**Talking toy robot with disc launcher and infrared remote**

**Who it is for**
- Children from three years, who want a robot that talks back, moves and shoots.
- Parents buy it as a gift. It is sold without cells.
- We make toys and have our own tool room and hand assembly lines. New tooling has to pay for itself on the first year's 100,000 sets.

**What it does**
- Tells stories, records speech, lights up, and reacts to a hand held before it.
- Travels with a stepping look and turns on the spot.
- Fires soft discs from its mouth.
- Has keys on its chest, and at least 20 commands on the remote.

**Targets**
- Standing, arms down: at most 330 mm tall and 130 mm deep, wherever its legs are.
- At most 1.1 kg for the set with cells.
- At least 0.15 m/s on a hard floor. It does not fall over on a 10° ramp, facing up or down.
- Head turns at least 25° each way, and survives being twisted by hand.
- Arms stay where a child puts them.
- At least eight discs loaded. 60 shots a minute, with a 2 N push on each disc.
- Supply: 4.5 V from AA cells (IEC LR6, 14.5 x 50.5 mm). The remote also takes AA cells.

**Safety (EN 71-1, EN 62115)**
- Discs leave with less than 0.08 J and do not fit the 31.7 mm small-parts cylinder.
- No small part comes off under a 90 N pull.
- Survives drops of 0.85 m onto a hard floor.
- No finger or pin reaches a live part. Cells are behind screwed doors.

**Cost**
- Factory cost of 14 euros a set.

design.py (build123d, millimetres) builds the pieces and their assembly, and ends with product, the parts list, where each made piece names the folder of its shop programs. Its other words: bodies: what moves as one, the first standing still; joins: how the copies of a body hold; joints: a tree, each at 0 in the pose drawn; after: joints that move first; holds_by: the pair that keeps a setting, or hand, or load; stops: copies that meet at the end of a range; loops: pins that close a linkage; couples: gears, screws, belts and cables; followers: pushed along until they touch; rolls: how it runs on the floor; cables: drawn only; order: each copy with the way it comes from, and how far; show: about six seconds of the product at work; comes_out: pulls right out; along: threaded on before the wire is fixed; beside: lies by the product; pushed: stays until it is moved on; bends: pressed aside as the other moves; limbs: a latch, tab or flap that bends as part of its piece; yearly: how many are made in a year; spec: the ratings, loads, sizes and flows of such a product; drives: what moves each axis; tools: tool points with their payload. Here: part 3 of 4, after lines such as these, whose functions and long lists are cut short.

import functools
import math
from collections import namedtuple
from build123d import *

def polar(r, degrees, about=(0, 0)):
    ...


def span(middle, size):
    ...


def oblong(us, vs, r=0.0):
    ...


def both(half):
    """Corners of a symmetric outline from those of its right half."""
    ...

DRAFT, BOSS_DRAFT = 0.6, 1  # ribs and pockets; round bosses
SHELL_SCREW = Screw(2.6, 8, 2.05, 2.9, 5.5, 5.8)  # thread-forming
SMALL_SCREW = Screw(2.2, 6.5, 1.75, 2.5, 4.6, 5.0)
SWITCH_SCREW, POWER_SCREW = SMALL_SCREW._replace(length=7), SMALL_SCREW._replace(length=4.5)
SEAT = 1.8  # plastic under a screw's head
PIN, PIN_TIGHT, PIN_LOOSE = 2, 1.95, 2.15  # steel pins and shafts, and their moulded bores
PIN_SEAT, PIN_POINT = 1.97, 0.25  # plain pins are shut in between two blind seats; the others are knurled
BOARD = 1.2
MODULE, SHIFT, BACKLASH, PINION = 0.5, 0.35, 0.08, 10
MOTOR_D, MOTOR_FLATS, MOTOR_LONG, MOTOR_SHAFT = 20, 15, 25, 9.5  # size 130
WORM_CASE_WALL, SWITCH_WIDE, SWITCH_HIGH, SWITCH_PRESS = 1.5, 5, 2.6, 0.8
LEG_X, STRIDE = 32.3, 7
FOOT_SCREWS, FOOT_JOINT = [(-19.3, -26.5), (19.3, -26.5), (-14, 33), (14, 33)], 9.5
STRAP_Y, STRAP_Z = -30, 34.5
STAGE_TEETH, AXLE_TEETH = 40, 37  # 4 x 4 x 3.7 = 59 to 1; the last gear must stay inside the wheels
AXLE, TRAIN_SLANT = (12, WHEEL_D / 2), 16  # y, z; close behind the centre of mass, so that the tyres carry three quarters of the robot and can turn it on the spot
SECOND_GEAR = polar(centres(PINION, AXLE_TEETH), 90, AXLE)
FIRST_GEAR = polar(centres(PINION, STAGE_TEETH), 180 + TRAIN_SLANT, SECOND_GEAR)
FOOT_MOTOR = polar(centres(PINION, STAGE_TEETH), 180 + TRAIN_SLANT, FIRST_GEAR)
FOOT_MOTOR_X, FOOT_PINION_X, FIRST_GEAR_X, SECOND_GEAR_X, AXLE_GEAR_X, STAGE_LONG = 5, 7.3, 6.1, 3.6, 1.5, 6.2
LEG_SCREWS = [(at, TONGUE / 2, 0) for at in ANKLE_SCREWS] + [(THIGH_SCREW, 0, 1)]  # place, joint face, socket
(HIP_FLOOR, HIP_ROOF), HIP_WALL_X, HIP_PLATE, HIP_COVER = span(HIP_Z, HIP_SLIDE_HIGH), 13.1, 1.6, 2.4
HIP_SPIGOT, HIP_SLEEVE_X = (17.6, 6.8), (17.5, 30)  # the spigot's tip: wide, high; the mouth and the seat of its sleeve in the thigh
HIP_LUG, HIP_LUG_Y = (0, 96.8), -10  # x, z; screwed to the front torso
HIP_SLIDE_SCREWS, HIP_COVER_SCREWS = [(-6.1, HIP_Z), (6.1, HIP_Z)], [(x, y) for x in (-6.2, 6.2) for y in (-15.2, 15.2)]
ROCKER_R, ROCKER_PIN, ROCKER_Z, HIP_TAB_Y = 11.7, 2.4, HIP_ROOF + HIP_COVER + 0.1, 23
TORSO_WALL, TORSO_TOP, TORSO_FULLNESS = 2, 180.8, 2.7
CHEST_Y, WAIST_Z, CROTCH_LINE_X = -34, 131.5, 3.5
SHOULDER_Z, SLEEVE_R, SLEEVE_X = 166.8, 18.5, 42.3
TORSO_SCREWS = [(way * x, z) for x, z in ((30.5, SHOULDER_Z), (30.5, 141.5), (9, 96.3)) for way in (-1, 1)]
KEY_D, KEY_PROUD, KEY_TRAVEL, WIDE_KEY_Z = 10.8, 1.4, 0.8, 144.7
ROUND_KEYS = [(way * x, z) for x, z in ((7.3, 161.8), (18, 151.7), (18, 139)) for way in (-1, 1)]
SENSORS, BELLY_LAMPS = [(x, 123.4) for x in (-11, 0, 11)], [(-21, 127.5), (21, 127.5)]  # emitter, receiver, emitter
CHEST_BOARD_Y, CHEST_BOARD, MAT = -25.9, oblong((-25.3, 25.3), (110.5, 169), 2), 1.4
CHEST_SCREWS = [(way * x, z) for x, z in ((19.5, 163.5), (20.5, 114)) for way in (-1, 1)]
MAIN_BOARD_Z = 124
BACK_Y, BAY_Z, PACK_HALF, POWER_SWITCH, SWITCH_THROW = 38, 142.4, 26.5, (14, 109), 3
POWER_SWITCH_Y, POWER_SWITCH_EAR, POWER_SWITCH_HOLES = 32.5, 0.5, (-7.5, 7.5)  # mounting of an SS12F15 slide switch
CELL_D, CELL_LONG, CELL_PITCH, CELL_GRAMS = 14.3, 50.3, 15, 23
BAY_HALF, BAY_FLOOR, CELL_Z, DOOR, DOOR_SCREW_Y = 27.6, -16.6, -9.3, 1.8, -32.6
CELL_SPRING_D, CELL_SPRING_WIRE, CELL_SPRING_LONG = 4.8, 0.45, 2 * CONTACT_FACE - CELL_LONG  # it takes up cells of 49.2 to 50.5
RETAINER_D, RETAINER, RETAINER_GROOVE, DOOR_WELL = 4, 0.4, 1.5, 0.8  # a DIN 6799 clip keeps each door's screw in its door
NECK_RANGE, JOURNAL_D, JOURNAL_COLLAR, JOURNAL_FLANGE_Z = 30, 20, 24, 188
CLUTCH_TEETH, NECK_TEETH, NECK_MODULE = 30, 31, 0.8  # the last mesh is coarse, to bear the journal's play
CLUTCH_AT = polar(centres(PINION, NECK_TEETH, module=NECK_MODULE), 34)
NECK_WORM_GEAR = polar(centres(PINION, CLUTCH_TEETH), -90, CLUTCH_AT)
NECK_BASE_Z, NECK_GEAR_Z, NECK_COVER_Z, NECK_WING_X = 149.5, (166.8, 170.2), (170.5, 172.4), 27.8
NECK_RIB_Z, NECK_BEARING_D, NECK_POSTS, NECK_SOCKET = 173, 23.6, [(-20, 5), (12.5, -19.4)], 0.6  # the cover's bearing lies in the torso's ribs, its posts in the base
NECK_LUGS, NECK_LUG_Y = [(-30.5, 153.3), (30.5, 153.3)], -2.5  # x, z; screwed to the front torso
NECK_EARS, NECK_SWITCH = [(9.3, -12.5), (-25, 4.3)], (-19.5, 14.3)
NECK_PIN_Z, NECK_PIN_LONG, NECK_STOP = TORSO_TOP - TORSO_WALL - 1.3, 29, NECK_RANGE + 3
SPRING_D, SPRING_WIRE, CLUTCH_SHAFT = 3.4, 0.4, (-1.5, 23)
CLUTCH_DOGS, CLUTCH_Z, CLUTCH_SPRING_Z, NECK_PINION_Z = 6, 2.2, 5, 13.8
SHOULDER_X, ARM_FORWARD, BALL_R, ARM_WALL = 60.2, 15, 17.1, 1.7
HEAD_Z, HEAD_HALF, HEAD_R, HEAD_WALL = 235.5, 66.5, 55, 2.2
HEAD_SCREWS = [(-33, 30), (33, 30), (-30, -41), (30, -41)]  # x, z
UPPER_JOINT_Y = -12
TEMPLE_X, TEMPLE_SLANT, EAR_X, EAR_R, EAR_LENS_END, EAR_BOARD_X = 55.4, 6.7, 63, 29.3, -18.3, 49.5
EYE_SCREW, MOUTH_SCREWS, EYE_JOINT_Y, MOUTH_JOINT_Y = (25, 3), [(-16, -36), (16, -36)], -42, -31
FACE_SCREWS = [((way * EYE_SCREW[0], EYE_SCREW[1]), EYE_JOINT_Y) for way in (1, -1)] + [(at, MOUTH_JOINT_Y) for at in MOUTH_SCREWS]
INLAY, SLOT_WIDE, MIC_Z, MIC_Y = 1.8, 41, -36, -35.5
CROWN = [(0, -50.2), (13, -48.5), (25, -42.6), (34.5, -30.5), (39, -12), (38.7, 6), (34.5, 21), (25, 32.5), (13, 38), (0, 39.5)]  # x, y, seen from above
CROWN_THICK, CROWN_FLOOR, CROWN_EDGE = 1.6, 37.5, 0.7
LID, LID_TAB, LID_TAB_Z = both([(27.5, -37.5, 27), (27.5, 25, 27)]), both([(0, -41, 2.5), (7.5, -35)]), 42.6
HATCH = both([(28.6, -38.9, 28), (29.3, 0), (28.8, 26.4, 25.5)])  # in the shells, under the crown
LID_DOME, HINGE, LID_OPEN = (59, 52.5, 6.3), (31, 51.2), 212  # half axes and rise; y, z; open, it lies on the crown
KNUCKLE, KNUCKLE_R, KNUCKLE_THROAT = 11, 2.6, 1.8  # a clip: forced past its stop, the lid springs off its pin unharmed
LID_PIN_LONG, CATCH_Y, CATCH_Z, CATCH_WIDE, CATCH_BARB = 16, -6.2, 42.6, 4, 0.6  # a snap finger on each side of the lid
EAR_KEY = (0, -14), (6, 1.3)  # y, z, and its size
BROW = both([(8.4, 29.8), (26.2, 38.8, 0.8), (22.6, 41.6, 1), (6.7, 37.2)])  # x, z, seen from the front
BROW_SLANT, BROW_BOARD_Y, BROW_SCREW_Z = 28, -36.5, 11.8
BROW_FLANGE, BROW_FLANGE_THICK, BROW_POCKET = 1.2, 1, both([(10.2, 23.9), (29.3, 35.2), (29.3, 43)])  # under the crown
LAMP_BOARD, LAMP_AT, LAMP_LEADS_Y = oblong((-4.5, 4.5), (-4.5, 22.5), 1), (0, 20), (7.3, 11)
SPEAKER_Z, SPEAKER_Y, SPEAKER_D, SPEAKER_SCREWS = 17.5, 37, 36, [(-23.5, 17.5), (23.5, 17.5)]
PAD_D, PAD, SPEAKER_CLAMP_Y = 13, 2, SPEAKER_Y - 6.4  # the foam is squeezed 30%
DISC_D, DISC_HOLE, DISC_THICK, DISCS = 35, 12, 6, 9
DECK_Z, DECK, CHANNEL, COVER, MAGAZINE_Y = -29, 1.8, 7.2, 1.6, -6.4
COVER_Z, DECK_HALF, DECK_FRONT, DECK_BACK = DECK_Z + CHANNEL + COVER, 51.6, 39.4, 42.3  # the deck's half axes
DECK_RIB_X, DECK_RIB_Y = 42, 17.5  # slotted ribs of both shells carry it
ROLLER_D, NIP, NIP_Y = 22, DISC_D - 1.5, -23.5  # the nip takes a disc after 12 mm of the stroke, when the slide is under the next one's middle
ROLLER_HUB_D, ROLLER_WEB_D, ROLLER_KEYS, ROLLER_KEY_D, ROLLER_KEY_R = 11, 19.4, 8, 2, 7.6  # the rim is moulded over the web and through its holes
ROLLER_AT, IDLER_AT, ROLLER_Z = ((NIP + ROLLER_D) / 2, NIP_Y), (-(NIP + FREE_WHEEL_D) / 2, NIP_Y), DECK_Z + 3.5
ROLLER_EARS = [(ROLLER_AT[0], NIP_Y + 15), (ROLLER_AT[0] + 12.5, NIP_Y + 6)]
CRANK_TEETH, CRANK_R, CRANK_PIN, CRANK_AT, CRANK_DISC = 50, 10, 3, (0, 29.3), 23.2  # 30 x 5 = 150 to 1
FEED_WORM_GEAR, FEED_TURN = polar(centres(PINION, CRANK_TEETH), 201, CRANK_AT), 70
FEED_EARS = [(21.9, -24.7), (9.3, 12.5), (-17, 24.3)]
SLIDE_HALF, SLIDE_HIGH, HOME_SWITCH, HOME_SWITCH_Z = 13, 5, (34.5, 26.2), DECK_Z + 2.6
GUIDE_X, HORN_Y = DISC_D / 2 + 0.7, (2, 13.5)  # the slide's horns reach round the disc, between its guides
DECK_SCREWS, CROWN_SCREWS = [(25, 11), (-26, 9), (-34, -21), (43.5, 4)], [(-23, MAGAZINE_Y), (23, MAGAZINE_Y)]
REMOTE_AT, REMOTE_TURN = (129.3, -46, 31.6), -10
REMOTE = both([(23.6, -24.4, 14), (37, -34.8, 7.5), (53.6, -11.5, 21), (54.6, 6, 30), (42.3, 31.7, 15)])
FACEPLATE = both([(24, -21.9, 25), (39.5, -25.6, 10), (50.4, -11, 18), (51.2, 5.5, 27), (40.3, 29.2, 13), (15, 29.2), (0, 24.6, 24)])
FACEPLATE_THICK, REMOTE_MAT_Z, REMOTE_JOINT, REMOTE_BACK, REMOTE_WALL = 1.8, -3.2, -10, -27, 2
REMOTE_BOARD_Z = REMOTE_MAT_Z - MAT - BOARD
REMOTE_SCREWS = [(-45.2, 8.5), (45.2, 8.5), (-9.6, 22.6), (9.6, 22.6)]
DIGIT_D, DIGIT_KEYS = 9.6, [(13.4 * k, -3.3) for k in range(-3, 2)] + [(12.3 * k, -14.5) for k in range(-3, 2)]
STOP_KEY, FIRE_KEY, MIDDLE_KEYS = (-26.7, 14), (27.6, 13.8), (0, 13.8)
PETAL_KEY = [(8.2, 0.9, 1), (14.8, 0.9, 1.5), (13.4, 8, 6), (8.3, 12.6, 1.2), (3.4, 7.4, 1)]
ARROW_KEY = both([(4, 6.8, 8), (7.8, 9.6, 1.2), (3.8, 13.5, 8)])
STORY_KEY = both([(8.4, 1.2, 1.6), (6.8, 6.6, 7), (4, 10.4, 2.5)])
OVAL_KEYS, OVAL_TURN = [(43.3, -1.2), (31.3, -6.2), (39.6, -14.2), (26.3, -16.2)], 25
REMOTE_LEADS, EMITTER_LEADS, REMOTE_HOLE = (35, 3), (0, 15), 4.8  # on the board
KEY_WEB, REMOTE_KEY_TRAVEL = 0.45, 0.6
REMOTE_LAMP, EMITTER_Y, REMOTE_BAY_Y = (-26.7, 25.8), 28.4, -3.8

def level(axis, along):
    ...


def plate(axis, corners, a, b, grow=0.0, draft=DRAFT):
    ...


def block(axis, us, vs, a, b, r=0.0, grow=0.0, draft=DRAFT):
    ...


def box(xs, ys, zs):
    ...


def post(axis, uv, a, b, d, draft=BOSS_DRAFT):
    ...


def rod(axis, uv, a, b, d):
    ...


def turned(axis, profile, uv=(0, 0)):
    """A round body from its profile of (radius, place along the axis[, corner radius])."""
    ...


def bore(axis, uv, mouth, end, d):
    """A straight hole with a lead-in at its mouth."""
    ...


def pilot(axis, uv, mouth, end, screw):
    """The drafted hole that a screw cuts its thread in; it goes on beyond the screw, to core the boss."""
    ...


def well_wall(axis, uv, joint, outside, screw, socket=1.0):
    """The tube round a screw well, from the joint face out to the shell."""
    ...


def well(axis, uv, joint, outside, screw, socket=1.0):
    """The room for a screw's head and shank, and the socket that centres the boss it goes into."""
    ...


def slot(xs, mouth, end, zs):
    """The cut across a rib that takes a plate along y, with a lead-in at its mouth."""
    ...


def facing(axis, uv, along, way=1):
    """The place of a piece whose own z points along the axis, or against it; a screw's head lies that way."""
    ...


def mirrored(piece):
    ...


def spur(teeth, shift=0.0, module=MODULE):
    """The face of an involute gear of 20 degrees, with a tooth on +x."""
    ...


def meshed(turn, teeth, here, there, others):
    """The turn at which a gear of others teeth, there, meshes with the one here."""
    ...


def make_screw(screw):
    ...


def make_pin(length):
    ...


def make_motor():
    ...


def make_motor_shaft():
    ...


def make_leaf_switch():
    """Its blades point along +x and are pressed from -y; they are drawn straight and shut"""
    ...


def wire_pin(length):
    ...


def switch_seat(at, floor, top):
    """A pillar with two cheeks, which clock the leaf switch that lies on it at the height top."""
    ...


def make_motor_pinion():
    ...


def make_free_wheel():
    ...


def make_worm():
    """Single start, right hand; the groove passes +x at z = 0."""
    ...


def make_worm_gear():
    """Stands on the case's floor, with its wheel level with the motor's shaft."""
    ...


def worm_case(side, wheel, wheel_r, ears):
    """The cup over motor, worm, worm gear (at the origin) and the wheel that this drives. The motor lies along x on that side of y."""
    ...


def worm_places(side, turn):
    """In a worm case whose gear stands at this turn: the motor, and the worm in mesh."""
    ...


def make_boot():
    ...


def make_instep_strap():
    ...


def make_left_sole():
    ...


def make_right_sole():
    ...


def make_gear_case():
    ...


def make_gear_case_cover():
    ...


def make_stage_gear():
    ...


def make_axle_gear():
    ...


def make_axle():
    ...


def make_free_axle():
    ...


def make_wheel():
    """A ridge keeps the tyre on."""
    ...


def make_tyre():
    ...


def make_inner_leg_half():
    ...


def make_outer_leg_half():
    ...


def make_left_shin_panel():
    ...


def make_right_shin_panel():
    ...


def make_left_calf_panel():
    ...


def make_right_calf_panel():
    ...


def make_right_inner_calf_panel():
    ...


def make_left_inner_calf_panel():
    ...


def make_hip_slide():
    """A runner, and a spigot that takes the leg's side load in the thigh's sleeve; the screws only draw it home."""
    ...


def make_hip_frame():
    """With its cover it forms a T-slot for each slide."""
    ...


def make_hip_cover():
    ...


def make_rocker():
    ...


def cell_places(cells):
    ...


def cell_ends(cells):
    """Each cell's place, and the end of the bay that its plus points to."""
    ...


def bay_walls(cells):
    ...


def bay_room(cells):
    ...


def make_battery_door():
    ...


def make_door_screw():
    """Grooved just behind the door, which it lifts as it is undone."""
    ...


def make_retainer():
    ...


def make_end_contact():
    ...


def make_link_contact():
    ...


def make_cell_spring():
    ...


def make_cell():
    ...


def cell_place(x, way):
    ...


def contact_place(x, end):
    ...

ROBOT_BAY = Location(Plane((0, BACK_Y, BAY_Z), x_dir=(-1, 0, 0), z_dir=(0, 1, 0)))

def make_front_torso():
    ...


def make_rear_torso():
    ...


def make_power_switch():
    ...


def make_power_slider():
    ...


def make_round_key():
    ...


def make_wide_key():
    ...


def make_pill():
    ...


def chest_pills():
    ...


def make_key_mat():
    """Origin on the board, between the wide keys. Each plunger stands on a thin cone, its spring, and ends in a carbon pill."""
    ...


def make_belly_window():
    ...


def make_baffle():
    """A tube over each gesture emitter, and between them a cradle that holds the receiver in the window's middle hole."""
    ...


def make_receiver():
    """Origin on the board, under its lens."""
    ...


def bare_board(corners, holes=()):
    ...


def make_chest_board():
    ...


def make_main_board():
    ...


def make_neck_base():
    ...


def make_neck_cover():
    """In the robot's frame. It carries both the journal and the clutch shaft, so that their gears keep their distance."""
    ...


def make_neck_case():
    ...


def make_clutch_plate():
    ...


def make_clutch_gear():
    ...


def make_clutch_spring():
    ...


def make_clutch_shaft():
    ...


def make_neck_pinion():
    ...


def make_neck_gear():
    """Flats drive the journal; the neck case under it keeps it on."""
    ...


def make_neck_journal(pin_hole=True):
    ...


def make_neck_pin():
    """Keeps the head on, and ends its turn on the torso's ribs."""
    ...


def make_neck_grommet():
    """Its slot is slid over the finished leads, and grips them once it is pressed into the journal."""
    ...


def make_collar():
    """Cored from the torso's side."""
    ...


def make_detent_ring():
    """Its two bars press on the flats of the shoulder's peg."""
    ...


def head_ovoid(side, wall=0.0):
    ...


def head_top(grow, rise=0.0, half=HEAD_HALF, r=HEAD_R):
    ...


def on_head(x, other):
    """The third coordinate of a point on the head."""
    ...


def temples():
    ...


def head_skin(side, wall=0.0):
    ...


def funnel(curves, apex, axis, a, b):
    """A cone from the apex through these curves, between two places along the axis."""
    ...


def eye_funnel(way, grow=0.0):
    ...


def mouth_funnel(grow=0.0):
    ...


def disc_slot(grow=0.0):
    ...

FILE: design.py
def head_ribs(side):
    far, flange, ribs = side * 60, JOURNAL_FLANGE_Z - HEAD_Z, []
    deck_edge = (DECK_BACK if side > 0 else DECK_FRONT) * math.sqrt(1 - ((DECK_RIB_X - 0.7) / DECK_HALF) ** 2)
    for way in (-1, 1):
        ribs += [block("y", span(way * 14.5, 1.9), (-60, flange + 4.5), 0, far) - box((-20, 20), (-13.6, 13.6), (flange - 0.05, flange + 2.1))]  # round the journal's flange
        ribs += [block("y", (way * (EAR_BOARD_X + 0.05), way * 60), span(z, 1.2), 0, far) for z in (-3.8, 3.8)]  # behind the ear's board
        seat = block("y", span(way * DECK_RIB_X, 1.2), (DECK_Z - 12, DECK_Z + 2), side * DECK_RIB_Y, far)
        ribs += [seat - slot((-60, 60), side * DECK_RIB_Y, side * (deck_edge + 0.05), (DECK_Z - DECK - 0.02, DECK_Z + 0.1))]
    return ribs


def head_lip(outer, inner, a, b):
    with BuildPart() as lip:
        with BuildSketch(level("y", a)):
            Ellipse(HEAD_HALF - outer, HEAD_R - outer)
            Ellipse(HEAD_HALF - inner, HEAD_R - inner, mode=Mode.SUBTRACT)
            Rectangle(94 if outer > 1.1 else 95, 140, mode=Mode.INTERSECT)
            Rectangle(63 if outer > 1.1 else 62, 70, align=(Align.CENTER, Align.MIN), mode=Mode.SUBTRACT)
        extrude(amount=a - b)
    return lip.part


def head_openings():
    openings = [rod("z", (0, 0), -60, -50, JOURNAL_COLLAR + 0.35), plate("z", HATCH, CROWN_FLOOR - 2, 60, draft=0)]
    for way in (-1, 1):
        openings += [rod("x", (0, 0), way * EAR_BOARD_X, way * 60, 5.9), *(block("y", (way * 45, way * 60), span(LAMP_AT[1], 8), 0, y, draft=-2) for y in (-4, 4))]
    return openings


def make_front_head():
    with BuildPart() as room:
        add(head_skin(-1, HEAD_WALL))
        for recess in (eye_funnel(-1, 1.8), eye_funnel(1, 1.8), mouth_funnel(1.6)):
            add(recess - head_ovoid(-1, 2 * INLAY), mode=Mode.SUBTRACT)
        add(head_ribs(-1), mode=Mode.SUBTRACT)
        add([post("y", at, UPPER_JOINT_Y * (at[1] > 0), -60, SHELL_SCREW.boss) for at in HEAD_SCREWS], mode=Mode.SUBTRACT)
        add([post("y", at, joint + SEAT, -60, SMALL_SCREW.boss + 2.8) for at, joint in FACE_SCREWS], mode=Mode.SUBTRACT)
        add([post("y", (0, BROW_SCREW_Z), BROW_BOARD_Y, -60, SMALL_SCREW.boss), post("y", (0, MIC_Z), MIC_Y + 3, -60, 8.4)], mode=Mode.SUBTRACT)
    with BuildPart() as shell:
        add(head_skin(-1))
        for recess in (eye_funnel(-1), eye_funnel(1), mouth_funnel()):
            add(recess - head_ovoid(-1, INLAY), mode=Mode.SUBTRACT)
        add(room.part, mode=Mode.SUBTRACT)
        add(head_lip(1.2, HEAD_WALL, 0, 1.5))
        add(head_openings(), mode=Mode.SUBTRACT)
        add(plate("y", BROW_POCKET, -15, -55) - head_ovoid(-1, BROW_FLANGE_THICK), mode=Mode.SUBTRACT)  # the lens's flange
        add([disc_slot(0.1), block("y", (-6, 6), (29.5, 34.3), -30, -50, 1)], mode=Mode.SUBTRACT)  # the forehead's lamp
        add([pilot("y", at, UPPER_JOINT_Y * (at[1] > 0), -33 if at[1] > 0 else -18, SHELL_SCREW) for at in HEAD_SCREWS], mode=Mode.SUBTRACT)
        add([turned("y", [(0, joint + SEAT), (SMALL_SCREW.clear / 2, joint + SEAT), (SMALL_SCREW.clear / 2, joint), (SMALL_SCREW.boss / 2 + 0.12, joint), (SMALL_SCREW.boss / 2 + 0.55, -56), (0, -56)], at) for at, joint in FACE_SCREWS], mode=Mode.SUBTRACT)
        add([pilot("y", (0, BROW_SCREW_Z), BROW_BOARD_Y, -50, SMALL_SCREW), rod("y", (0, MIC_Z), MIC_Y + 3, MIC_Y, 6), rod("y", (0, MIC_Z), MIC_Y, -45, 2)], mode=Mode.SUBTRACT)
    return shell.part


def make_rear_head():
    holes = [(0, SPEAKER_Z)] + [polar(r, 360 * k / count, (0, SPEAKER_Z)) for r, count in ((6, 6), (12, 12)) for k in range(count)]
    with BuildPart() as room:
        add(head_skin(1, HEAD_WALL))
        add(head_ribs(1), mode=Mode.SUBTRACT)
        add([well_wall("y", at, UPPER_JOINT_Y * (at[1] > 0), 60, SHELL_SCREW, at[1] > 0) for at in HEAD_SCREWS], mode=Mode.SUBTRACT)
        add(post("y", (0, SPEAKER_Z), SPEAKER_Y - 2, 60, SPEAKER_D + 2.8, 1) - post("y", (0, SPEAKER_Z), 60, 30, SPEAKER_D - 2.8, 1), mode=Mode.SUBTRACT)
        add([post("y", at, SPEAKER_CLAMP_Y, 60, SMALL_SCREW.boss) for at in SPEAKER_SCREWS], mode=Mode.SUBTRACT)
    with BuildPart() as shell:
        add(head_skin(1))
        add([post("y", at, 25, 14, SHELL_SCREW.well + 2.8) for at in HEAD_SCREWS[2:]])
        add(room.part, mode=Mode.SUBTRACT)
        add([well_wall("y", at, UPPER_JOINT_Y, 0, SHELL_SCREW) for at in HEAD_SCREWS[:2]])
        add(head_lip(1.05, HEAD_WALL + 0.3, 0, 1.7), mode=Mode.SUBTRACT)
        add(head_openings(), mode=Mode.SUBTRACT)
        add([well("y", at, UPPER_JOINT_Y * (at[1] > 0), 60, SHELL_SCREW, at[1] > 0) for at in HEAD_SCREWS], mode=Mode.SUBTRACT)
        add([rod("y", (0, SPEAKER_Z), SPEAKER_Y - 2, SPEAKER_Y, SPEAKER_D + 0.2), *(pilot("y", at, SPEAKER_CLAMP_Y, 44, SMALL_SCREW) for at in SPEAKER_SCREWS)], mode=Mode.SUBTRACT)
        add([rod("y", at, 40, 60, 2.2) for at in holes], mode=Mode.SUBTRACT)
    return shell.part


def inlay(recess, screws, joint):
    with BuildPart() as piece:
        add(recess & head_ovoid(-1, 0.15))
        add(head_ovoid(-1, INLAY - 0.05), mode=Mode.SUBTRACT)
        add([post("y", at, joint, -60, SMALL_SCREW.boss) & head_ovoid(-1, 1) for at in screws])
        add([pilot("y", at, joint, 1.8 - on_head(*at), SMALL_SCREW) for at in screws], mode=Mode.SUBTRACT)
    return piece.part


def make_left_eye():
    return inlay(eye_funnel(1, -0.5), [EYE_SCREW], EYE_JOINT_Y)


def make_right_eye():
    return mirrored(make_left_eye())


def make_mouth():
    with BuildPart() as mouth:
        add(inlay(mouth_funnel(-0.2), MOUTH_SCREWS, MOUTH_JOINT_Y))
        add([disc_slot(), rod("y", (0, MIC_Z), -30, -50, 1.8)], mode=Mode.SUBTRACT)
    return mouth.part


def make_microphone():
    with BuildPart() as microphone:
        Cylinder(2, 2, align=(Align.CENTER, Align.CENTER, Align.MIN))
    return microphone.part


def make_microphone_boot():
    with BuildPart() as boot:
        add(turned("z", [(1, 0), (2.9, 0), (3.2, 0.6), (3.2, 3), (1.8, 3), (1.8, 1), (1, 1)]))
    return boot.part


def make_speaker():
    """Its face is z = 0."""
    with BuildPart() as speaker:
        add(turned("z", [(0, -0.8), (SPEAKER_D / 2 - 2, -0.5), (SPEAKER_D / 2 - 2, 0), (SPEAKER_D / 2, 0), (SPEAKER_D / 2, -2.2), (9, -3.2), (9, -5), (0, -5)]))
    return speaker.part


def make_speaker_clamp():
    with BuildPart() as clamp:
        with BuildSketch():
            SlotCenterToCenter(2 * SPEAKER_SCREWS[1][0], 8)
            Circle(7)
            with Locations(*((x, 0) for x, _ in SPEAKER_SCREWS)):
                Circle(SMALL_SCREW.clear / 2, mode=Mode.SUBTRACT)
        extrude(amount=2)
    return clamp.part


def make_speaker_pad():
    with BuildPart() as pad:
        Cylinder(PAD_D / 2, PAD, align=(Align.CENTER, Align.CENTER, Align.MIN))
    return pad.part


def ear_key(a, b, grow=0.0):
    """Keeps an ear's cap from being twisted off its screw."""
    return block("x", *map(span, *EAR_KEY), a, b, grow=grow)


def make_ear_lens():
    """A cup on the left temple."""
    ring = lambda x, z, r: Wire([Edge.make_circle(r, Plane((x, 0, z), x_dir=(0, 0, -1), z_dir=(1, 0, 0)))])
    with BuildPart() as lens:
        add(Solid.make_loft([ring(50, 4.4, 32.4), ring(EAR_X, 0.7, EAR_R - 0.3)], ruled=True))
        add(Solid.make_loft([ring(50, 4.4, 30.5), ring(EAR_X - 1.4, 1.1, EAR_R - 1.8)], ruled=True), mode=Mode.SUBTRACT)
        add([plate("y", temples(), -40, 40, 0.05, 0), block("x", (-40, 40), (-40, EAR_LENS_END + 0.15), 50, 65), rod("x", (0, 0), 50, 65, 6.1), ear_key(EAR_X - 3, 65, 0.15)], mode=Mode.SUBTRACT)
    return lens.part


def make_ear_cap():
    x = EAR_X + 0.05
    with BuildPart() as cap:
        add(turned("x", [(0, EAR_BOARD_X), (2.75, EAR_BOARD_X), (2.95, x + 5.9), (21.5, x + 4.3), (23, x + 1.8), (27, x + 1.7), (27.3, x), (EAR_R, x), (EAR_R - 0.3, x + 3.4, 1.6),
                         (25.2, x + 3.6), (24.3, x + 6, 1.6), (12, x + 7.8, 60), (0, x + 7.8)]))
        add(ear_key(EAR_X - 1.6, x + 6))
        add(pilot("x", (0, 0), EAR_BOARD_X, x + 5.5, SMALL_SCREW), mode=Mode.SUBTRACT)
    return cap.part


def make_lamp_board():
    return bare_board(LAMP_BOARD, [(0, 0)])


def brow_prism(grow):
    """The forehead's V."""
    corners = [(c[0], Vector(c[0], -on_head(c[0], c[1] - 1.3) - 1.5, c[1]).rotate(Axis.X, -BROW_SLANT).Y, *c[2:]) for c in BROW]
    return plate("z", corners, 57, 42, grow - 0.55, 8)


def make_forehead_lens():
    """Its flange is shut in between the crown and the face."""
    with BuildPart() as lens:
        add([brow_prism(-0.1) & head_top(CROWN_THICK + 0.3), brow_prism(BROW_FLANGE) & head_top(0.05)])
        add([head_top(0.05 - BROW_FLANGE_THICK), brow_prism(-1.3) & head_top(0.5)], mode=Mode.SUBTRACT)
    return lens.part


def lid_dome(grow=0.0):
    half, r, rise = LID_DOME
    return head_top(grow, rise, half, r)


def make_crown(pin_hole=True):
    (y, z), side = HINGE, LID[0][0]
    edge = funnel([[(x, v, on_head(x, v)) for x, v in both(CROWN)]], (0, 0, -25), "z", 15, 62)
    cheek = [(y - 3.2, 40), (y + 3.2, 40), (y + 3, z + 3, 2.9), (y - 3, z + 3, 2.9)]
    with BuildPart() as crown:
        add(edge & head_top(CROWN_THICK))
        fillet(crown.faces().sort_by(Axis.Z)[-1].outer_wire().edges(), CROWN_EDGE)
        add([plate("x", cheek, -10, 10, draft=0) & block("z", span(way * (KNUCKLE / 2 + 1.5), 2.2), span(y, 10), z + 4, 40, draft=1) for way in (-1, 1)])
        add([head_top(0.08), Rot(BROW_SLANT, 0, 0) * brow_prism(0)], mode=Mode.SUBTRACT)
        add(plate("z", LID, CROWN_FLOOR, 60, 0.9) & head_top(1.2))
        add([block("z", (way * (side - 0.5), way * (side + 1.25)), span(CATCH_Y, CATCH_WIDE + 6.4), CROWN_FLOOR, 60) & head_top(1.2) for way in (-1, 1)])
        add([plate("z", LID, CROWN_FLOOR, 60, 0.1) - lid_dome(-1.82), block("z", span(0, KNUCKLE + 0.6), (y - 9, y - 2), z - 1.6, 60)], mode=Mode.SUBTRACT)
        add(plate("z", LID, CROWN_FLOOR + 1.6, 60, -1.1), mode=Mode.SUBTRACT)
        for way in (-1, 1):  # a way for each of the lid's fingers, and a window for its barb
            add(block("z", (way * (side - 1.8), way * (side + 0.1)), span(CATCH_Y, CATCH_WIDE + 3.8), CROWN_FLOOR, 60), mode=Mode.SUBTRACT)
            add(block("z", (way * (side - 0.5), way * (side + 3)), span(CATCH_Y, CATCH_WIDE + 3.2), CATCH_Z, CROWN_FLOOR - 1), mode=Mode.SUBTRACT)
        add([rod("z", (0, MAGAZINE_Y), 30, 45, DISC_D + 2.8), *(rod("z", at, 30, 45, SMALL_SCREW.clear) for at in CROWN_SCREWS)], mode=Mode.SUBTRACT)
        if pin_hole:
            add(rod("x", HINGE, -10, 10, PIN_TIGHT), mode=Mode.SUBTRACT)
    return crown.part


def make_lid(pin_hole=True):
    (y, z), side, r = HINGE, LID[0][0], KNUCKLE_R
    tip = CATCH_Z - 2.4
    taper = plate("x", [(CATCH_Y + u, v) for u, v in both([(CATCH_WIDE / 2, tip), (CATCH_WIDE / 2 + 1.8, 55)])], -30, 30, draft=0)
    pair = lambda profile: [plate("y", [(way * u, v) for u, v in profile], -20, 20, draft=0) & taper for way in (-1, 1)]
    fingers = pair([(side - 1, tip), (side + 1, tip), (side + 1, 55), (side - 1.25, 55)])
    barbs = pair([(side - 0.5, tip), (side + 0.05, tip), (side + CATCH_BARB, CATCH_Z - 1.1), (side + CATCH_BARB, CATCH_Z - 0.8), (side - 0.5, CATCH_Z + 0.8)])
    knuckle = [(y - 9.5, z + r), (y - 9, z - 1.3), (y - 2.9, z - 1.3), (y - 1.6, z - r, 1.5), (y + r - 0.1, z - r, r - 0.2), (y + r, z + 0.4), (y + r - 0.1, z + r, 1.2)]
    throat = [(y + u, z + v) for u, v in both([(KNUCKLE_THROAT / 2 - 0.02, 0.2), (KNUCKLE_THROAT / 2, 1.3), (KNUCKLE_THROAT / 2 + 0.5, r + 0.5)])]
    rib = [(y - 8.5, z - 1.3), (y - 24, z + 5.6), (y - 8.5, z + 1.8)]
    with BuildPart() as lid:
        add(plate("z", LID, CROWN_FLOOR, 62, draft=-DRAFT) & lid_dome())
        add(block("z", (-6.2, 6.2), (-45, LID[0][1] + 1.5), LID_TAB_Z, CROWN_FLOOR, draft=3), mode=Mode.SUBTRACT)
        add(plate("z", LID_TAB, LID_TAB_Z + 1.3, LID_TAB_Z, draft=5))  # for a finger nail
        add(plate("x", knuckle, -10, 10, draft=0) & block("z", span(0, KNUCKLE), span(y, 30), z + 4, z - 4, draft=1))
        add(lid_dome(-1.8) - fingers, mode=Mode.SUBTRACT)
        add(block("z", span(0, KNUCKLE - 0.6), (y - 9, y - 4), z - 1.3, z + 1.2))
        add([plate("x", rib, -10, 10, draft=0) & block("z", span(x, 1), span(y, 60), z - 2, z + 7) for x in (-4.2, 0, 4.2)] + barbs)  # the ribs spread the knuckle's load
        add(plate("x", throat, -10, 10, draft=0), mode=Mode.SUBTRACT)
        if pin_hole:
            add(rod("x", HINGE, -10, 10, PIN_LOOSE), mode=Mode.SUBTRACT)
    return lid.part


def make_lid_pin():
    return wire_pin(LID_PIN_LONG)


# ---- Launcher
def make_disc():
    with BuildPart() as disc:
        with BuildSketch():
            Circle(DISC_D / 2)
            Circle(DISC_HOLE / 2, mode=Mode.SUBTRACT)
        extrude(amount=DISC_THICK)
    return disc.part


def launcher_plate(half, front, back, a, b):
    with BuildPart() as floor:
        with BuildSketch(Plane.XY.offset(a)):
            with BuildLine():
                EllipticalCenterArc((0, 0), half, back, start_angle=0, arc_size=180)
                EllipticalCenterArc((0, 0), half, front, start_angle=180, arc_size=180)
            make_face()
        extrude(amount=b - a)
        add([block("z", (way * 45.5, way * 60), (7, 17), a, b, 2, draft=0) for way in (-1, 1)], mode=Mode.SUBTRACT)  # leads
    return floor.part


def make_deck():
    top = DECK_Z + CHANNEL
    with BuildPart() as deck:
        add(launcher_plate(DECK_HALF, DECK_FRONT, DECK_BACK, DECK_Z - DECK, DECK_Z))
        for way in (-1, 1):
            add([block("z", (way * GUIDE_X, way * (GUIDE_X + 1.3)), ys, top, DECK_Z) for ys in ((-35.5, NIP_Y - 8.3), (NIP_Y + 8.3, HORN_Y[1] + 1))])  # the disc's guides
            add(block("z", (way * (SLIDE_HALF + 0.15), way * (SLIDE_HALF + 1.5)), (HORN_Y[1] + 0.6, 39), DECK_Z, DECK_Z + 2, draft=0))  # the slide's guides
        add([rod("z", IDLER_AT, DECK_Z, DECK_Z + 0.4, 4.6), switch_seat(HOME_SWITCH, DECK_Z, HOME_SWITCH_Z)])
        add([bore("z", IDLER_AT, DECK_Z + 0.4, DECK_Z - 0.9, PIN_LOOSE), rod("z", ROLLER_AT, DECK_Z, DECK_Z - DECK, 4), pilot("z", HOME_SWITCH, HOME_SWITCH_Z, DECK_Z - DECK, SMALL_SCREW)], mode=Mode.SUBTRACT)
        add([rod("z", at, DECK_Z, DECK_Z - DECK, SMALL_SCREW.clear) for at in DECK_SCREWS], mode=Mode.SUBTRACT)
    return deck.part


FEED_CASE = Pos(*FEED_WORM_GEAR, COVER_Z) * Rot(0, 0, FEED_TURN)
CRANK_IN_CASE = tuple((FEED_CASE.inverse() * Pos(*CRANK_AT, COVER_Z)).position)[:2]
FEED_SCREWS = [tuple((FEED_CASE * Pos(*ear)).position)[:2] for ear in FEED_EARS]

def make_launcher_cover():
    under = COVER_Z - COVER
    with BuildPart() as cover:
        add(launcher_plate(55, 43.5, 47, under, COVER_Z))
        add([post("z", at, DECK_Z, under, SMALL_SCREW.boss) for at in DECK_SCREWS] + [post("z", at, under - 3.6, under, SMALL_SCREW.boss) for at in FEED_SCREWS])
        add([rod("z", FEED_WORM_GEAR, under, under - 1, 4.6), rod("z", IDLER_AT, COVER_Z, COVER_Z + 2.2, 4.6)] + [rod("z", at, COVER_Z, COVER_Z + 3, SMALL_SCREW.boss) for at in ROLLER_EARS])
        add([block("z", span(x, 1.6), (13, 21), DECK_Z + SLIDE_HIGH + 0.35, under) for x in (-11.3, 11.3)])  # keep the feed slide down
        add([pilot("z", at, DECK_Z, DECK_Z + 7, SMALL_SCREW) for at in DECK_SCREWS] + [pilot("z", at, COVER_Z, under - 3.6, SMALL_SCREW) for at in FEED_SCREWS], mode=Mode.SUBTRACT)
        add([pilot("z", at, COVER_Z + 3, under, SMALL_SCREW) for at in ROLLER_EARS], mode=Mode.SUBTRACT)
        add([bore("z", FEED_WORM_GEAR, COVER_Z, COVER_Z - 1.6, PIN_SEAT), bore("z", IDLER_AT, under, COVER_Z + 1.2, PIN_LOOSE)], mode=Mode.SUBTRACT)
        add([rod("z", (0, MAGAZINE_Y), under, COVER_Z, DISC_D + 4.2), rod("z", CRANK_AT, under, COVER_Z, CRANK_DISC + 0.25), rod("z", ROLLER_AT, under, COVER_Z, 6.1)], mode=Mode.SUBTRACT)
    return cover.part


def make_magazine():
    under, r = COVER_Z - COVER, DISC_D / 2 + 0.7
    flange = both([(17, MAGAZINE_Y - 21.5, 15), (27, MAGAZINE_Y - 5, 3), (44.2, MAGAZINE_Y - 1, 1), (44.2, MAGAZINE_Y + 9, 1), (25, MAGAZINE_Y + 9, 3), (17, MAGAZINE_Y + 21.5, 15)])
    with BuildPart() as magazine:
        add(turned("z", [(0, under), (r + 1.3, under), (r + 1.3, COVER_Z), (r + 1.9, COVER_Z), (r + 2.9, CROWN_FLOOR), (0, CROWN_FLOOR)], (0, MAGAZINE_Y)))
        add([plate("z", flange, CROWN_FLOOR - 1.8, CROWN_FLOOR, draft=0), *(post("z", at, CROWN_FLOOR - 7, CROWN_FLOOR, SMALL_SCREW.boss + 0.6) for at in CROWN_SCREWS)])
        add([post("z", (0, MAGAZINE_Y), under, CROWN_FLOOR, 2 * r, 1.1), *(pilot("z", at, CROWN_FLOOR, CROWN_FLOOR - 7, SMALL_SCREW) for at in CROWN_SCREWS)], mode=Mode.SUBTRACT)
    return magazine.part


def make_feeder_case():
    with BuildPart() as case:
        add(worm_case(1, CRANK_IN_CASE, MODULE * (CRANK_TEETH + 2) / 2 + 0.2, FEED_EARS))
        add(post("z", CRANK_IN_CASE, 6.2, MOTOR_FLATS + 0.05, 7.2))
        add(post("z", CRANK_IN_CASE, MOTOR_FLATS, 6.2, 4.1), mode=Mode.SUBTRACT)
    return case.part


def make_crank():
    """Origin on the cover; at home its pin stands on +y."""
    with BuildPart() as crank:
        extrude(Rot(0, 0, 90) * Pos(0, 0, 0.1) * spur(CRANK_TEETH, -SHIFT), 3, dir=(0, 0, 1))
        add([rod("z", (0, 0), 0.1, -COVER, CRANK_DISC), turned("z", [(0, 3), (3.2, 3), (3.2, 6), (2.05, 6), (2, 10.5, 0.3), (0, 10.5)])])
        add(turned("z", [(0, 0), (CRANK_PIN / 2, 0), (CRANK_PIN / 2, DECK_Z - COVER_Z + 2, 0.4), (0, DECK_Z - COVER_Z + 2)], (0, CRANK_R)))
        add(turned("z", [(0, -COVER), (8, -COVER), (7.9, 1.2), (1.6, 1.2), (1.5, 4.5), (0, 4.5)]), mode=Mode.SUBTRACT)
    return crank.part


def make_feed_slide():
    """A Scotch yoke, at home. Its horns carry the stack while the lowest disc is thrown."""
    pin, floor = CRANK_AT[1] + CRANK_R, DECK_Z + 0.05
    top, seat = floor + SLIDE_HIGH, DISC_D / 2 + 1
    horn = [(GUIDE_X - 0.7, HORN_Y[0]), (GUIDE_X - 0.25, HORN_Y[0] + 4), (GUIDE_X - 0.25, HORN_Y[1], 1)]
    with BuildPart() as slide:
        add(plate("z", both(horn + [(SLIDE_HALF - 0.05, HORN_Y[1]), (SLIDE_HALF - 0.05, pin + CRANK_PIN / 2 + 1.4, 1.2)]), floor, top))
        add(block("z", (SLIDE_HALF - 1, SLIDE_HALF + 4.5), (HOME_SWITCH[1] - 2.5, HOME_SWITCH[1] - 0.15 + SWITCH_PRESS), floor + 2.2, top, 0.5, draft=0))  # presses the home switch
        add(post("z", (0, MAGAZINE_Y), top, floor, 2 * seat), mode=Mode.SUBTRACT)
        add(block("z", span(0, 2 * CRANK_R + CRANK_PIN + 0.4), span(pin, CRANK_PIN + 0.2), floor + 1.4, top, 1), mode=Mode.SUBTRACT)
        add([block("z", span(x, 10.4), (MAGAZINE_Y + seat + 1.5, pin - 3.2), top - 1.5, floor, 1) for x in (-5.9, 5.9)], mode=Mode.SUBTRACT)
        add([post("z", (way * 14.6, 10.2), top - 1.5, floor, 3.6) for way in (-1, 1)], mode=Mode.SUBTRACT)
    return slide.part


def make_roller():
    half, r, web = DISC_THICK / 2, ROLLER_HUB_D / 2, ROLLER_WEB_D / 2
    side = [(2.4, half), (2.5, 0.8), (r - 1.4, 0.8), (r - 1.3, half), (r, half), (r + 0.05, 0.8), (web, 0.8)]
    with BuildPart() as hub:
        add(turned("z", [(0, half), *side, *((u, -v) for u, v in side[::-1]), (0, -half)]))
        add(bore("z", (0, 0), -half, half, PIN_TIGHT), mode=Mode.SUBTRACT)
        with PolarLocations(ROLLER_KEY_R, ROLLER_KEYS):
            Cylinder(ROLLER_KEY_D / 2, DISC_THICK, mode=Mode.SUBTRACT)
    return hub.part


def make_roller_rim():
    half, r = DISC_THICK / 2, ROLLER_HUB_D / 2 - 0.5
    with BuildPart() as rim:
        add(turned("z", [(r, -half), (ROLLER_D / 2, -half, 0.7), (ROLLER_D / 2, half, 0.7), (r, half)]))
        add(make_roller(), mode=Mode.SUBTRACT)
    return rim.part


def make_motor_cap():
    """Clamps the roller's motor on the cover."""
    motor = oblong(span(ROLLER_AT[0], MOTOR_FLATS + 0.05), span(NIP_Y, MOTOR_D + 0.05), 4)
    foot, top = COVER_Z + 3, COVER_Z + MOTOR_LONG
    with BuildPart() as cap:
        add([plate("z", motor, top + 1.4, foot, 1.2), *(post("z", at, foot + SEAT, foot, 7.6) for at in ROLLER_EARS)])
        add([plate("z", motor, top, foot), rod("z", ROLLER_AT, top, top + 2, 10.3), box(span(ROLLER_AT[0], 3), span(NIP_Y, 17), (top, top + 2))], mode=Mode.SUBTRACT)
        add([rod("z", at, foot, foot + SEAT, SMALL_SCREW.clear) for at in ROLLER_EARS], mode=Mode.SUBTRACT)
    return cap.part


# ---- Remote control
REMOTE_BAY = Location(Plane((0, REMOTE_BAY_Y, REMOTE_BACK), x_dir=(0, -1, 0), z_dir=(0, 0, -1)))


def remote_keys(a, b, grow=0.0):
    """The 26 keys between two heights."""
    keys = [rod("z", at, a, b, DIGIT_D + 2 * grow) for at in DIGIT_KEYS] + [rod("z", at, a, b, DIGIT_D + 0.6 + 2 * grow) for at in (STOP_KEY, FIRE_KEY)]
    keys += [plate("z", [(STOP_KEY[0] + u * c[0], STOP_KEY[1] + v * c[1], c[2]) for c in PETAL_KEY], a, b, grow, 0) for u in (-1, 1) for v in (-1, 1)]
    keys += [Pos(*FIRE_KEY) * Rot(0, 0, turn) * plate("z", ARROW_KEY, a, b, grow, 0) for turn in range(0, 360, 90)]
    keys += [Pos(*MIDDLE_KEYS) * Rot(0, 0, turn) * plate("z", STORY_KEY, a, b, grow, 0) for turn in (0, 180)]
    return keys + [Pos(*at) * Rot(0, 0, OVAL_TURN) * block("z", span(0, 10), span(0, 8.4), a, b, 4.1, grow, 0) for at in OVAL_KEYS]


def remote_key_spots():
    return [tuple(key.center())[:2] for key in remote_keys(0, 1)]


def remote_pills():
    return [Pos(*at, REMOTE_MAT_Z - MAT + REMOTE_KEY_TRAVEL) for at in remote_key_spots()]


def emitter_seat(a, b):
    return block("z", (-4, 4), (EMITTER_Y - 1.3, EMITTER_Y + 3), a, b)


def emitter_room():
    return turned("y", [(0, EMITTER_Y - 2), (1.65, EMITTER_Y - 2), (1.65, EMITTER_Y - 0.05), (2, EMITTER_Y - 0.05), (2, EMITTER_Y + 1.05), (1.55, EMITTER_Y + 1.05), (1.55, 40), (0, 40)], (0, REMOTE_JOINT))


def make_remote_front():
    with BuildPart() as rim:
        add(plate("z", REMOTE, REMOTE_JOINT, 0.5, draft=-1))
        fillet(rim.edges().group_by(Axis.Z)[-1], 1.6)
        add(plate("z", REMOTE, REMOTE_JOINT, REMOTE_MAT_Z, -REMOTE_WALL, -1), mode=Mode.SUBTRACT)
        add([plate("z", FACEPLATE, -FACEPLATE_THICK, 0.5, 0.1, 0), plate("z", FACEPLATE, REMOTE_MAT_Z, 0, -0.9, 0)], mode=Mode.SUBTRACT)
        add(emitter_seat(REMOTE_JOINT, REMOTE_MAT_Z))
        add([emitter_room(), plate("z", REMOTE, REMOTE_JOINT, REMOTE_JOINT + 1.6, -0.95, 0) - box((-5, 5), (20, 40), (-20, 0))], mode=Mode.SUBTRACT)
    return rim.part


def make_faceplate():
    with BuildPart() as face:
        add(plate("z", FACEPLATE, -FACEPLATE_THICK, 0, draft=0))
        add([post("z", at, REMOTE_JOINT - 0.5, -FACEPLATE_THICK, SMALL_SCREW.boss - 0.2) for at in REMOTE_SCREWS])
        add(remote_keys(-FACEPLATE_THICK, 0, 0.15) + [rod("z", REMOTE_LAMP, -FACEPLATE_THICK, 0, 1.6)], mode=Mode.SUBTRACT)
        add([pilot("z", at, REMOTE_JOINT - 0.5, -2, SMALL_SCREW) for at in REMOTE_SCREWS], mode=Mode.SUBTRACT)
    return face.part


def make_remote_mat():
    under = REMOTE_MAT_Z - MAT
    with BuildPart() as mat:
        add(plate("z", FACEPLATE, under, REMOTE_MAT_Z, draft=0))
        add(remote_keys(REMOTE_MAT_Z, 1.6))
        fillet(mat.edges().group_by(Axis.Z)[-1], 0.6)
        add(remote_keys(under, REMOTE_MAT_Z - KEY_WEB, 1), mode=Mode.SUBTRACT)  # leaves each key on a thin web, its spring
        add([place * make_pill() for place in remote_pills()], mode=Mode.SUBTRACT)
        add([rod("z", at, under, 2, SMALL_SCREW.boss + 0.2) for at in REMOTE_SCREWS] + [rod("z", REMOTE_LAMP, under, REMOTE_MAT_Z, 4.2)], mode=Mode.SUBTRACT)
        add(box((-4.3, 4.3), (EMITTER_Y - 1.6, 40), (under, 0)), mode=Mode.SUBTRACT)
    return mat.part


def make_remote_board():
    with BuildPart() as board:
        add(plate("z", FACEPLATE, 0, BOARD, draft=0))
        with Locations(*REMOTE_SCREWS):
            Cylinder(REMOTE_HOLE / 2, 3 * BOARD, mode=Mode.SUBTRACT)
    return board.part


def make_remote_back():
    joint = REMOTE_JOINT - 0.5
    with BuildPart() as room:
        add(plate("z", REMOTE, REMOTE_JOINT, REMOTE_BACK + REMOTE_WALL, -REMOTE_WALL, -3))
        fillet(room.edges().group_by(Axis.Z)[0], 1.5)
        add([REMOTE_BAY * wall for wall in bay_walls(2)] + [emitter_seat(REMOTE_JOINT, REMOTE_BACK)], mode=Mode.SUBTRACT)
        add([well_wall("z", at, joint, REMOTE_BACK, SMALL_SCREW, 0.5) for at in REMOTE_SCREWS], mode=Mode.SUBTRACT)
    with BuildPart() as back:
        add(plate("z", REMOTE, REMOTE_JOINT, REMOTE_BACK, draft=-3))
        fillet(back.edges().group_by(Axis.Z)[0], 3)
        add(room.part, mode=Mode.SUBTRACT)
        add([REMOTE_BAY * wall & box((-60, 60), (-40, 40), (REMOTE_JOINT, 0)) for wall in bay_walls(2)[:1]])
        add(plate("z", REMOTE, REMOTE_JOINT, REMOTE_JOINT + 1.4, -1.03, 0) - plate("z", REMOTE, REMOTE_JOINT, 0, -REMOTE_WALL, 0) - box((-5.2, 5.2), (20, 40), (-20, 0)))  # lip
        add([rod("z", at, REMOTE_JOINT, REMOTE_JOINT + 2.5, SMALL_SCREW.well + 2.4) for at in REMOTE_SCREWS])
        add([post("z", (x, y), REMOTE_BOARD_Z, REMOTE_BACK + 1, 2.4) for x in (-38, 38) for y in (-12, 18)] + [rod("z", (0, y), REMOTE_BOARD_Z, REMOTE_BACK - BAY_FLOOR + 1.6, 2.4) for y in (-9, 8)])  # under the board
        add([REMOTE_BAY * bay_room(2), emitter_room(), *(well("z", at, joint, REMOTE_BACK, SMALL_SCREW, 3) for at in REMOTE_SCREWS)], mode=Mode.SUBTRACT)
    return back.part


def make_emitter():
    with BuildPart() as lamp:
        add([turned("z", [(0, 0), (1.9, 0), (1.9, 1), (1.5, 1), (1.5, 5.2, 1.45), (0, 5.2)]), *(box(span(x, 0.5), span(0, 0.5), (-4, 0)) for x in (-1.25, 1.25))])
    return lamp.part


def make_washer():
    with BuildPart() as washer:
        add(turned("z", [(1.35, 0), (3, 0), (3, 0.5), (1.35, 0.5)]))
    return washer.part


# ---- Places
HALF_TURN, HEAD, NECK_CASE, CLUTCH = Rot(0, 0, 180), Pos(0, 0, HEAD_Z), Pos(*NECK_WORM_GEAR, NECK_BASE_Z), Pos(*CLUTCH_AT, NECK_BASE_Z)
SIDES, FEET = (Location(), HALF_TURN), (Pos(LEG_X, -STRIDE, 0), Pos(-LEG_X, STRIDE, 0))  # left, right
HIPS = [side * Pos(0, -STRIDE, 0) for side in SIDES]
INNER_HALVES, OUTER_HALVES = (FEET[0] * HALF_TURN, FEET[1]), (FEET[0], FEET[1] * HALF_TURN)
ARMS = [Pos(way * SHOULDER_X, 0, SHOULDER_Z) * Rot(-ARM_FORWARD, 0, 0) for way in (1, -1)]
HANDSET = Pos(*REMOTE_AT) * Rot(0, 0, REMOTE_TURN) * Rot(90, 0, 0)
SECOND_TURN = meshed(0, AXLE_TEETH, AXLE, SECOND_GEAR, PINION)
FIRST_TURN = meshed(SECOND_TURN, STAGE_TEETH, SECOND_GEAR, FIRST_GEAR, PINION)
PINION_TURN = meshed(FIRST_TURN, STAGE_TEETH, FIRST_GEAR, FOOT_MOTOR, PINION)
CLUTCH_TURN = meshed(0, NECK_TEETH, (0, 0), CLUTCH_AT, PINION)
NECK_WORM_TURN = meshed(CLUTCH_TURN, CLUTCH_TEETH, CLUTCH_AT, NECK_WORM_GEAR, PINION)
FEED_WORM_TURN = meshed(90, CRANK_TEETH, CRANK_AT, FEED_WORM_GEAR, PINION) - FEED_TURN
NECK_MOTOR, NECK_WORM = (NECK_CASE * place for place in worm_places(-1, NECK_WORM_TURN))
FEED_MOTOR, FEED_WORM = (HEAD * FEED_CASE * place for place in worm_places(1, FEED_WORM_TURN))
MOTORS = [*(foot * facing("x", FOOT_MOTOR, FOOT_MOTOR_X) * Rot(0, 0, 90) for foot in FEET), NECK_MOTOR, FEED_MOTOR, HEAD * facing("z", ROLLER_AT, COVER_Z, -1) * Rot(0, 0, 90)]
LEAF_SWITCHES = [Pos(*NECK_SWITCH, NECK_BASE_Z + MOTOR_FLATS + WORM_CASE_WALL + 0.15), HEAD * Pos(*HOME_SWITCH, HOME_SWITCH_Z + SWITCH_HIGH) * Rot(0, 180, 0)]
LAMP_BOARDS = [*(HEAD * side * facing("x", (0, 0), EAR_BOARD_X - BOARD) for side in SIDES), HEAD * facing("y", (0, BROW_SCREW_Z), BROW_BOARD_Y + BOARD, -1)]
BAYS = [(ROBOT_BAY, 3), (HANDSET * REMOTE_BAY, 2)]
SWITCH_PLACE, KEY_MAT = facing("y", POWER_SWITCH, POWER_SWITCH_Y), Pos(0, CHEST_BOARD_Y, WIDE_KEY_Z)

if __name__ == "__main__":
    shell_screw, small_screw, motor, motor_shaft = make_screw(SHELL_SCREW), make_screw(SMALL_SCREW), make_motor(), make_motor_shaft()
    left_shin_panel, right_shin_panel, switch_screw = make_left_shin_panel(), make_right_shin_panel(), make_screw(SWITCH_SCREW)
    inner_leg_half, outer_leg_half, hip_slide, boot, instep_strap = make_inner_leg_half(), make_outer_leg_half(), make_hip_slide(), make_boot(), make_instep_strap()
    gear_case, gear_case_cover, motor_pinion, stage_gear, axle_gear = make_gear_case(), make_gear_case_cover(), make_motor_pinion(), make_stage_gear(), make_axle_gear()
    axle, wheel, tyre, free_wheel, worm, worm_gear = make_axle(), make_wheel(), make_tyre(), make_free_wheel(), make_worm(), make_worm_gear()
    gear_pin, free_axle, worm_gear_pin, leaf_switch = make_pin(14), make_free_axle(), make_pin(16), make_leaf_switch()
    round_key, wide_key, collar, detent_ring = make_round_key(), make_wide_key(), make_collar(), make_detent_ring()
    ear_lens, ear_cap, lamp_board, disc = make_ear_lens(), make_ear_cap(), make_lamp_board(), make_disc()
    pill, door_screw, power_screw = make_pill(), make_door_screw(), make_screw(POWER_SCREW)
    cell, cell_spring, end_contact, link_contact, retainer = make_cell(), make_cell_spring(), make_end_contact(), make_link_contact(), make_retainer()
    assembly = Compound(children=[
        Location() * make_front_torso(),  # Front torso-1
        Location() * make_rear_torso(),  # Rear torso-1
        *[facing("y", at, SEAT) * shell_screw for at in TORSO_SCREWS],  # Torso screw
        *[facing("y", at, CHEST_Y + TORSO_WALL, -1) * round_key for at in ROUND_KEYS],  # Round key
        *[facing("y", (0, WIDE_KEY_Z), CHEST_Y + TORSO_WALL, -1) * side * wide_key for side in SIDES],  # Wide key
        KEY_MAT * make_key_mat(),  # Key mat-1
        *[mat * place * pill for mat, places in ((KEY_MAT, chest_pills()), (HANDSET, remote_pills())) for place in places],  # Pill
        Location() * make_belly_window(),  # Belly window-1
        Location() * make_baffle(),  # Baffle-1
        facing("y", (0, 0), CHEST_BOARD_Y + BOARD, -1) * make_chest_board(),  # Chest board-1
        facing("y", SENSORS[1], CHEST_BOARD_Y, -1) * make_receiver(),  # Receiver-1
        *[facing("y", at, CHEST_BOARD_Y + BOARD) * small_screw for at in CHEST_SCREWS],  # Chest screw
        Pos(0, 0, MAIN_BOARD_Z) * make_main_board(),  # Main board-1
        SWITCH_PLACE * make_power_switch(),  # Power switch-1
        SWITCH_PLACE * Pos(-SWITCH_THROW / 2, 0, 0) * make_power_slider(),  # Power slider-1
        *[SWITCH_PLACE * facing("z", (x, 0), -POWER_SWITCH_EAR, -1) * power_screw for x in POWER_SWITCH_HOLES],  # Power screw
        ROBOT_BAY * make_battery_door(),  # Battery door-1
        *[bay * Pos(0, DOOR_SCREW_Y, -DOOR_WELL) * door_screw for bay, _ in BAYS],  # Door screw
        *[bay * Pos(0, DOOR_SCREW_Y, -DOOR - RETAINER - 0.02) * retainer for bay, _ in BAYS],  # Retainer
        *[bay * cell_place(x, end) * cell for bay, cells in BAYS for x, end in cell_ends(cells)],  # Cell
        *[bay * cell_place(x, end) * Pos(0, 0, -CELL_SPRING_LONG) * cell_spring for bay, cells in BAYS for x, end in cell_ends(cells)],  # Cell spring
        *[bay * contact_place(cell_places(cells)[k], end) * end_contact for bay, cells in BAYS for k, end in ((0, -1), (-1, -(-1) ** cells))],  # End contact
        *[bay * contact_place(x + CELL_PITCH / 2, (-1) ** k) * link_contact for bay, cells in BAYS for k, x in enumerate(cell_places(cells)[:-1])],  # Link contact
        *[place * motor for place in MOTORS],  # Motor
        *[place * motor_shaft for place in MOTORS],  # Motor shaft
        *[place * worm for place in (NECK_WORM, FEED_WORM)],  # Worm
        *[case * Rot(0, 0, turn) * worm_gear for case, turn in ((NECK_CASE, NECK_WORM_TURN), (HEAD * FEED_CASE, FEED_WORM_TURN))],  # Worm gear
        *[case * Pos(0, 0, -1.6) * worm_gear_pin for case in (NECK_CASE, HEAD * FEED_CASE)],  # Worm gear pin
        *[place * leaf_switch for place in LEAF_SWITCHES],  # Leaf switch
        *[place * switch_screw for place in (LEAF_SWITCHES[0] * Pos(0, 0, SWITCH_HIGH), LEAF_SWITCHES[1] * Rot(0, 180, 0))],  # Switch screw
        NECK_CASE * make_neck_base(),  # Neck base-1
        NECK_CASE * make_neck_case(),  # Neck case-1
        *[NECK_CASE * Pos(*at, SEAT) * small_screw for at in NECK_EARS],  # Neck screw
        Location() * make_neck_cover(),  # Neck cover-1
        *[facing("z", at, NECK_BASE_Z - NECK_SOCKET - SEAT, -1) * small_screw for at in NECK_POSTS],  # Post screw
        *[facing("y", at, NECK_LUG_Y + SEAT) * small_screw for at in NECK_LUGS],  # Lug screw
        CLUTCH * Pos(0, 0, sum(CLUTCH_SHAFT) / 2) * make_clutch_shaft(),  # Clutch shaft-1
        CLUTCH * Rot(0, 0, CLUTCH_TURN) * make_clutch_plate(),  # Clutch plate-1
        CLUTCH * Rot(0, 0, CLUTCH_TURN) * make_clutch_gear(),  # Clutch gear-1
        CLUTCH * Pos(0, 0, CLUTCH_SPRING_Z) * make_clutch_spring(),  # Clutch spring-1
        CLUTCH * Pos(0, 0, NECK_PINION_Z) * Rot(0, 0, CLUTCH_TURN) * make_neck_pinion(),  # Neck pinion-1
        Location() * make_neck_gear(),  # Neck gear-1
        Location() * make_neck_journal(),  # Neck journal-1
        facing("x", (0, NECK_PIN_Z), 0) * make_neck_pin(),  # Neck pin-1
        Location() * make_neck_grommet(),  # Neck grommet-1
        Location() * make_hip_frame(),  # Hip frame-1
        facing("y", HIP_LUG, HIP_LUG_Y + SEAT) * shell_screw,  # Frame screw-1
        Location() * make_hip_cover(),  # Hip cover-1
        *[Pos(*at, HIP_ROOF + HIP_COVER) * shell_screw for at in HIP_COVER_SCREWS],  # Hip screw
        Pos(0, 0, ROCKER_Z) * Rot(0, 0, -math.degrees(math.atan2(STRIDE, ROCKER_R))) * make_rocker(),  # Rocker-1
        Pos(0, 0, ROCKER_Z + 2.2) * make_washer(),  # Rocker washer-1
        Pos(0, 0, ROCKER_Z + 2.7) * small_screw,  # Rocker screw-1
        *[hip * hip_slide for hip in HIPS],  # Hip slide
        *[hip * facing("x", at, HIP_SLEEVE_X[1] + SEAT) * small_screw for hip in HIPS for at in HIP_SLIDE_SCREWS],  # Slide screw
        *[place * inner_leg_half for place in INNER_HALVES],  # Inner leg half
        *[place * outer_leg_half for place in OUTER_HALVES],  # Outer leg half
        *[place * facing("x", at, joint + SEAT) * shell_screw for place in INNER_HALVES for at, joint, _ in LEG_SCREWS],  # Leg screw
        *[foot * left_shin_panel for foot in FEET],  # Left shin panel
        *[foot * right_shin_panel for foot in FEET],  # Right shin panel
        FEET[0] * make_left_calf_panel(),  # Left calf panel-1
        FEET[0] * make_left_inner_calf_panel(),  # Left inner calf panel-1
        FEET[1] * make_right_calf_panel(),  # Right calf panel-1
        FEET[1] * make_right_inner_calf_panel(),  # Right inner calf panel-1
        *[foot * boot for foot in FEET],  # Boot
        *[foot * Pos(0, STRAP_Y, STRAP_Z) * instep_strap for foot in FEET],  # Instep strap
        *[foot * facing("z", (0, STRAP_Y), STRAP_Z - SEAT, -1) * small_screw for foot in FEET],  # Strap screw
        FEET[0] * make_left_sole(),  # Left sole-1
        FEET[1] * make_right_sole(),  # Right sole-1
        *[foot * facing("z", at, FOOT_JOINT - SEAT, -1) * shell_screw for foot in FEET for at in FOOT_SCREWS],  # Foot screw
        *[foot * gear_case for foot in FEET],  # Gear case
        *[foot * gear_case_cover for foot in FEET],  # Gear case cover
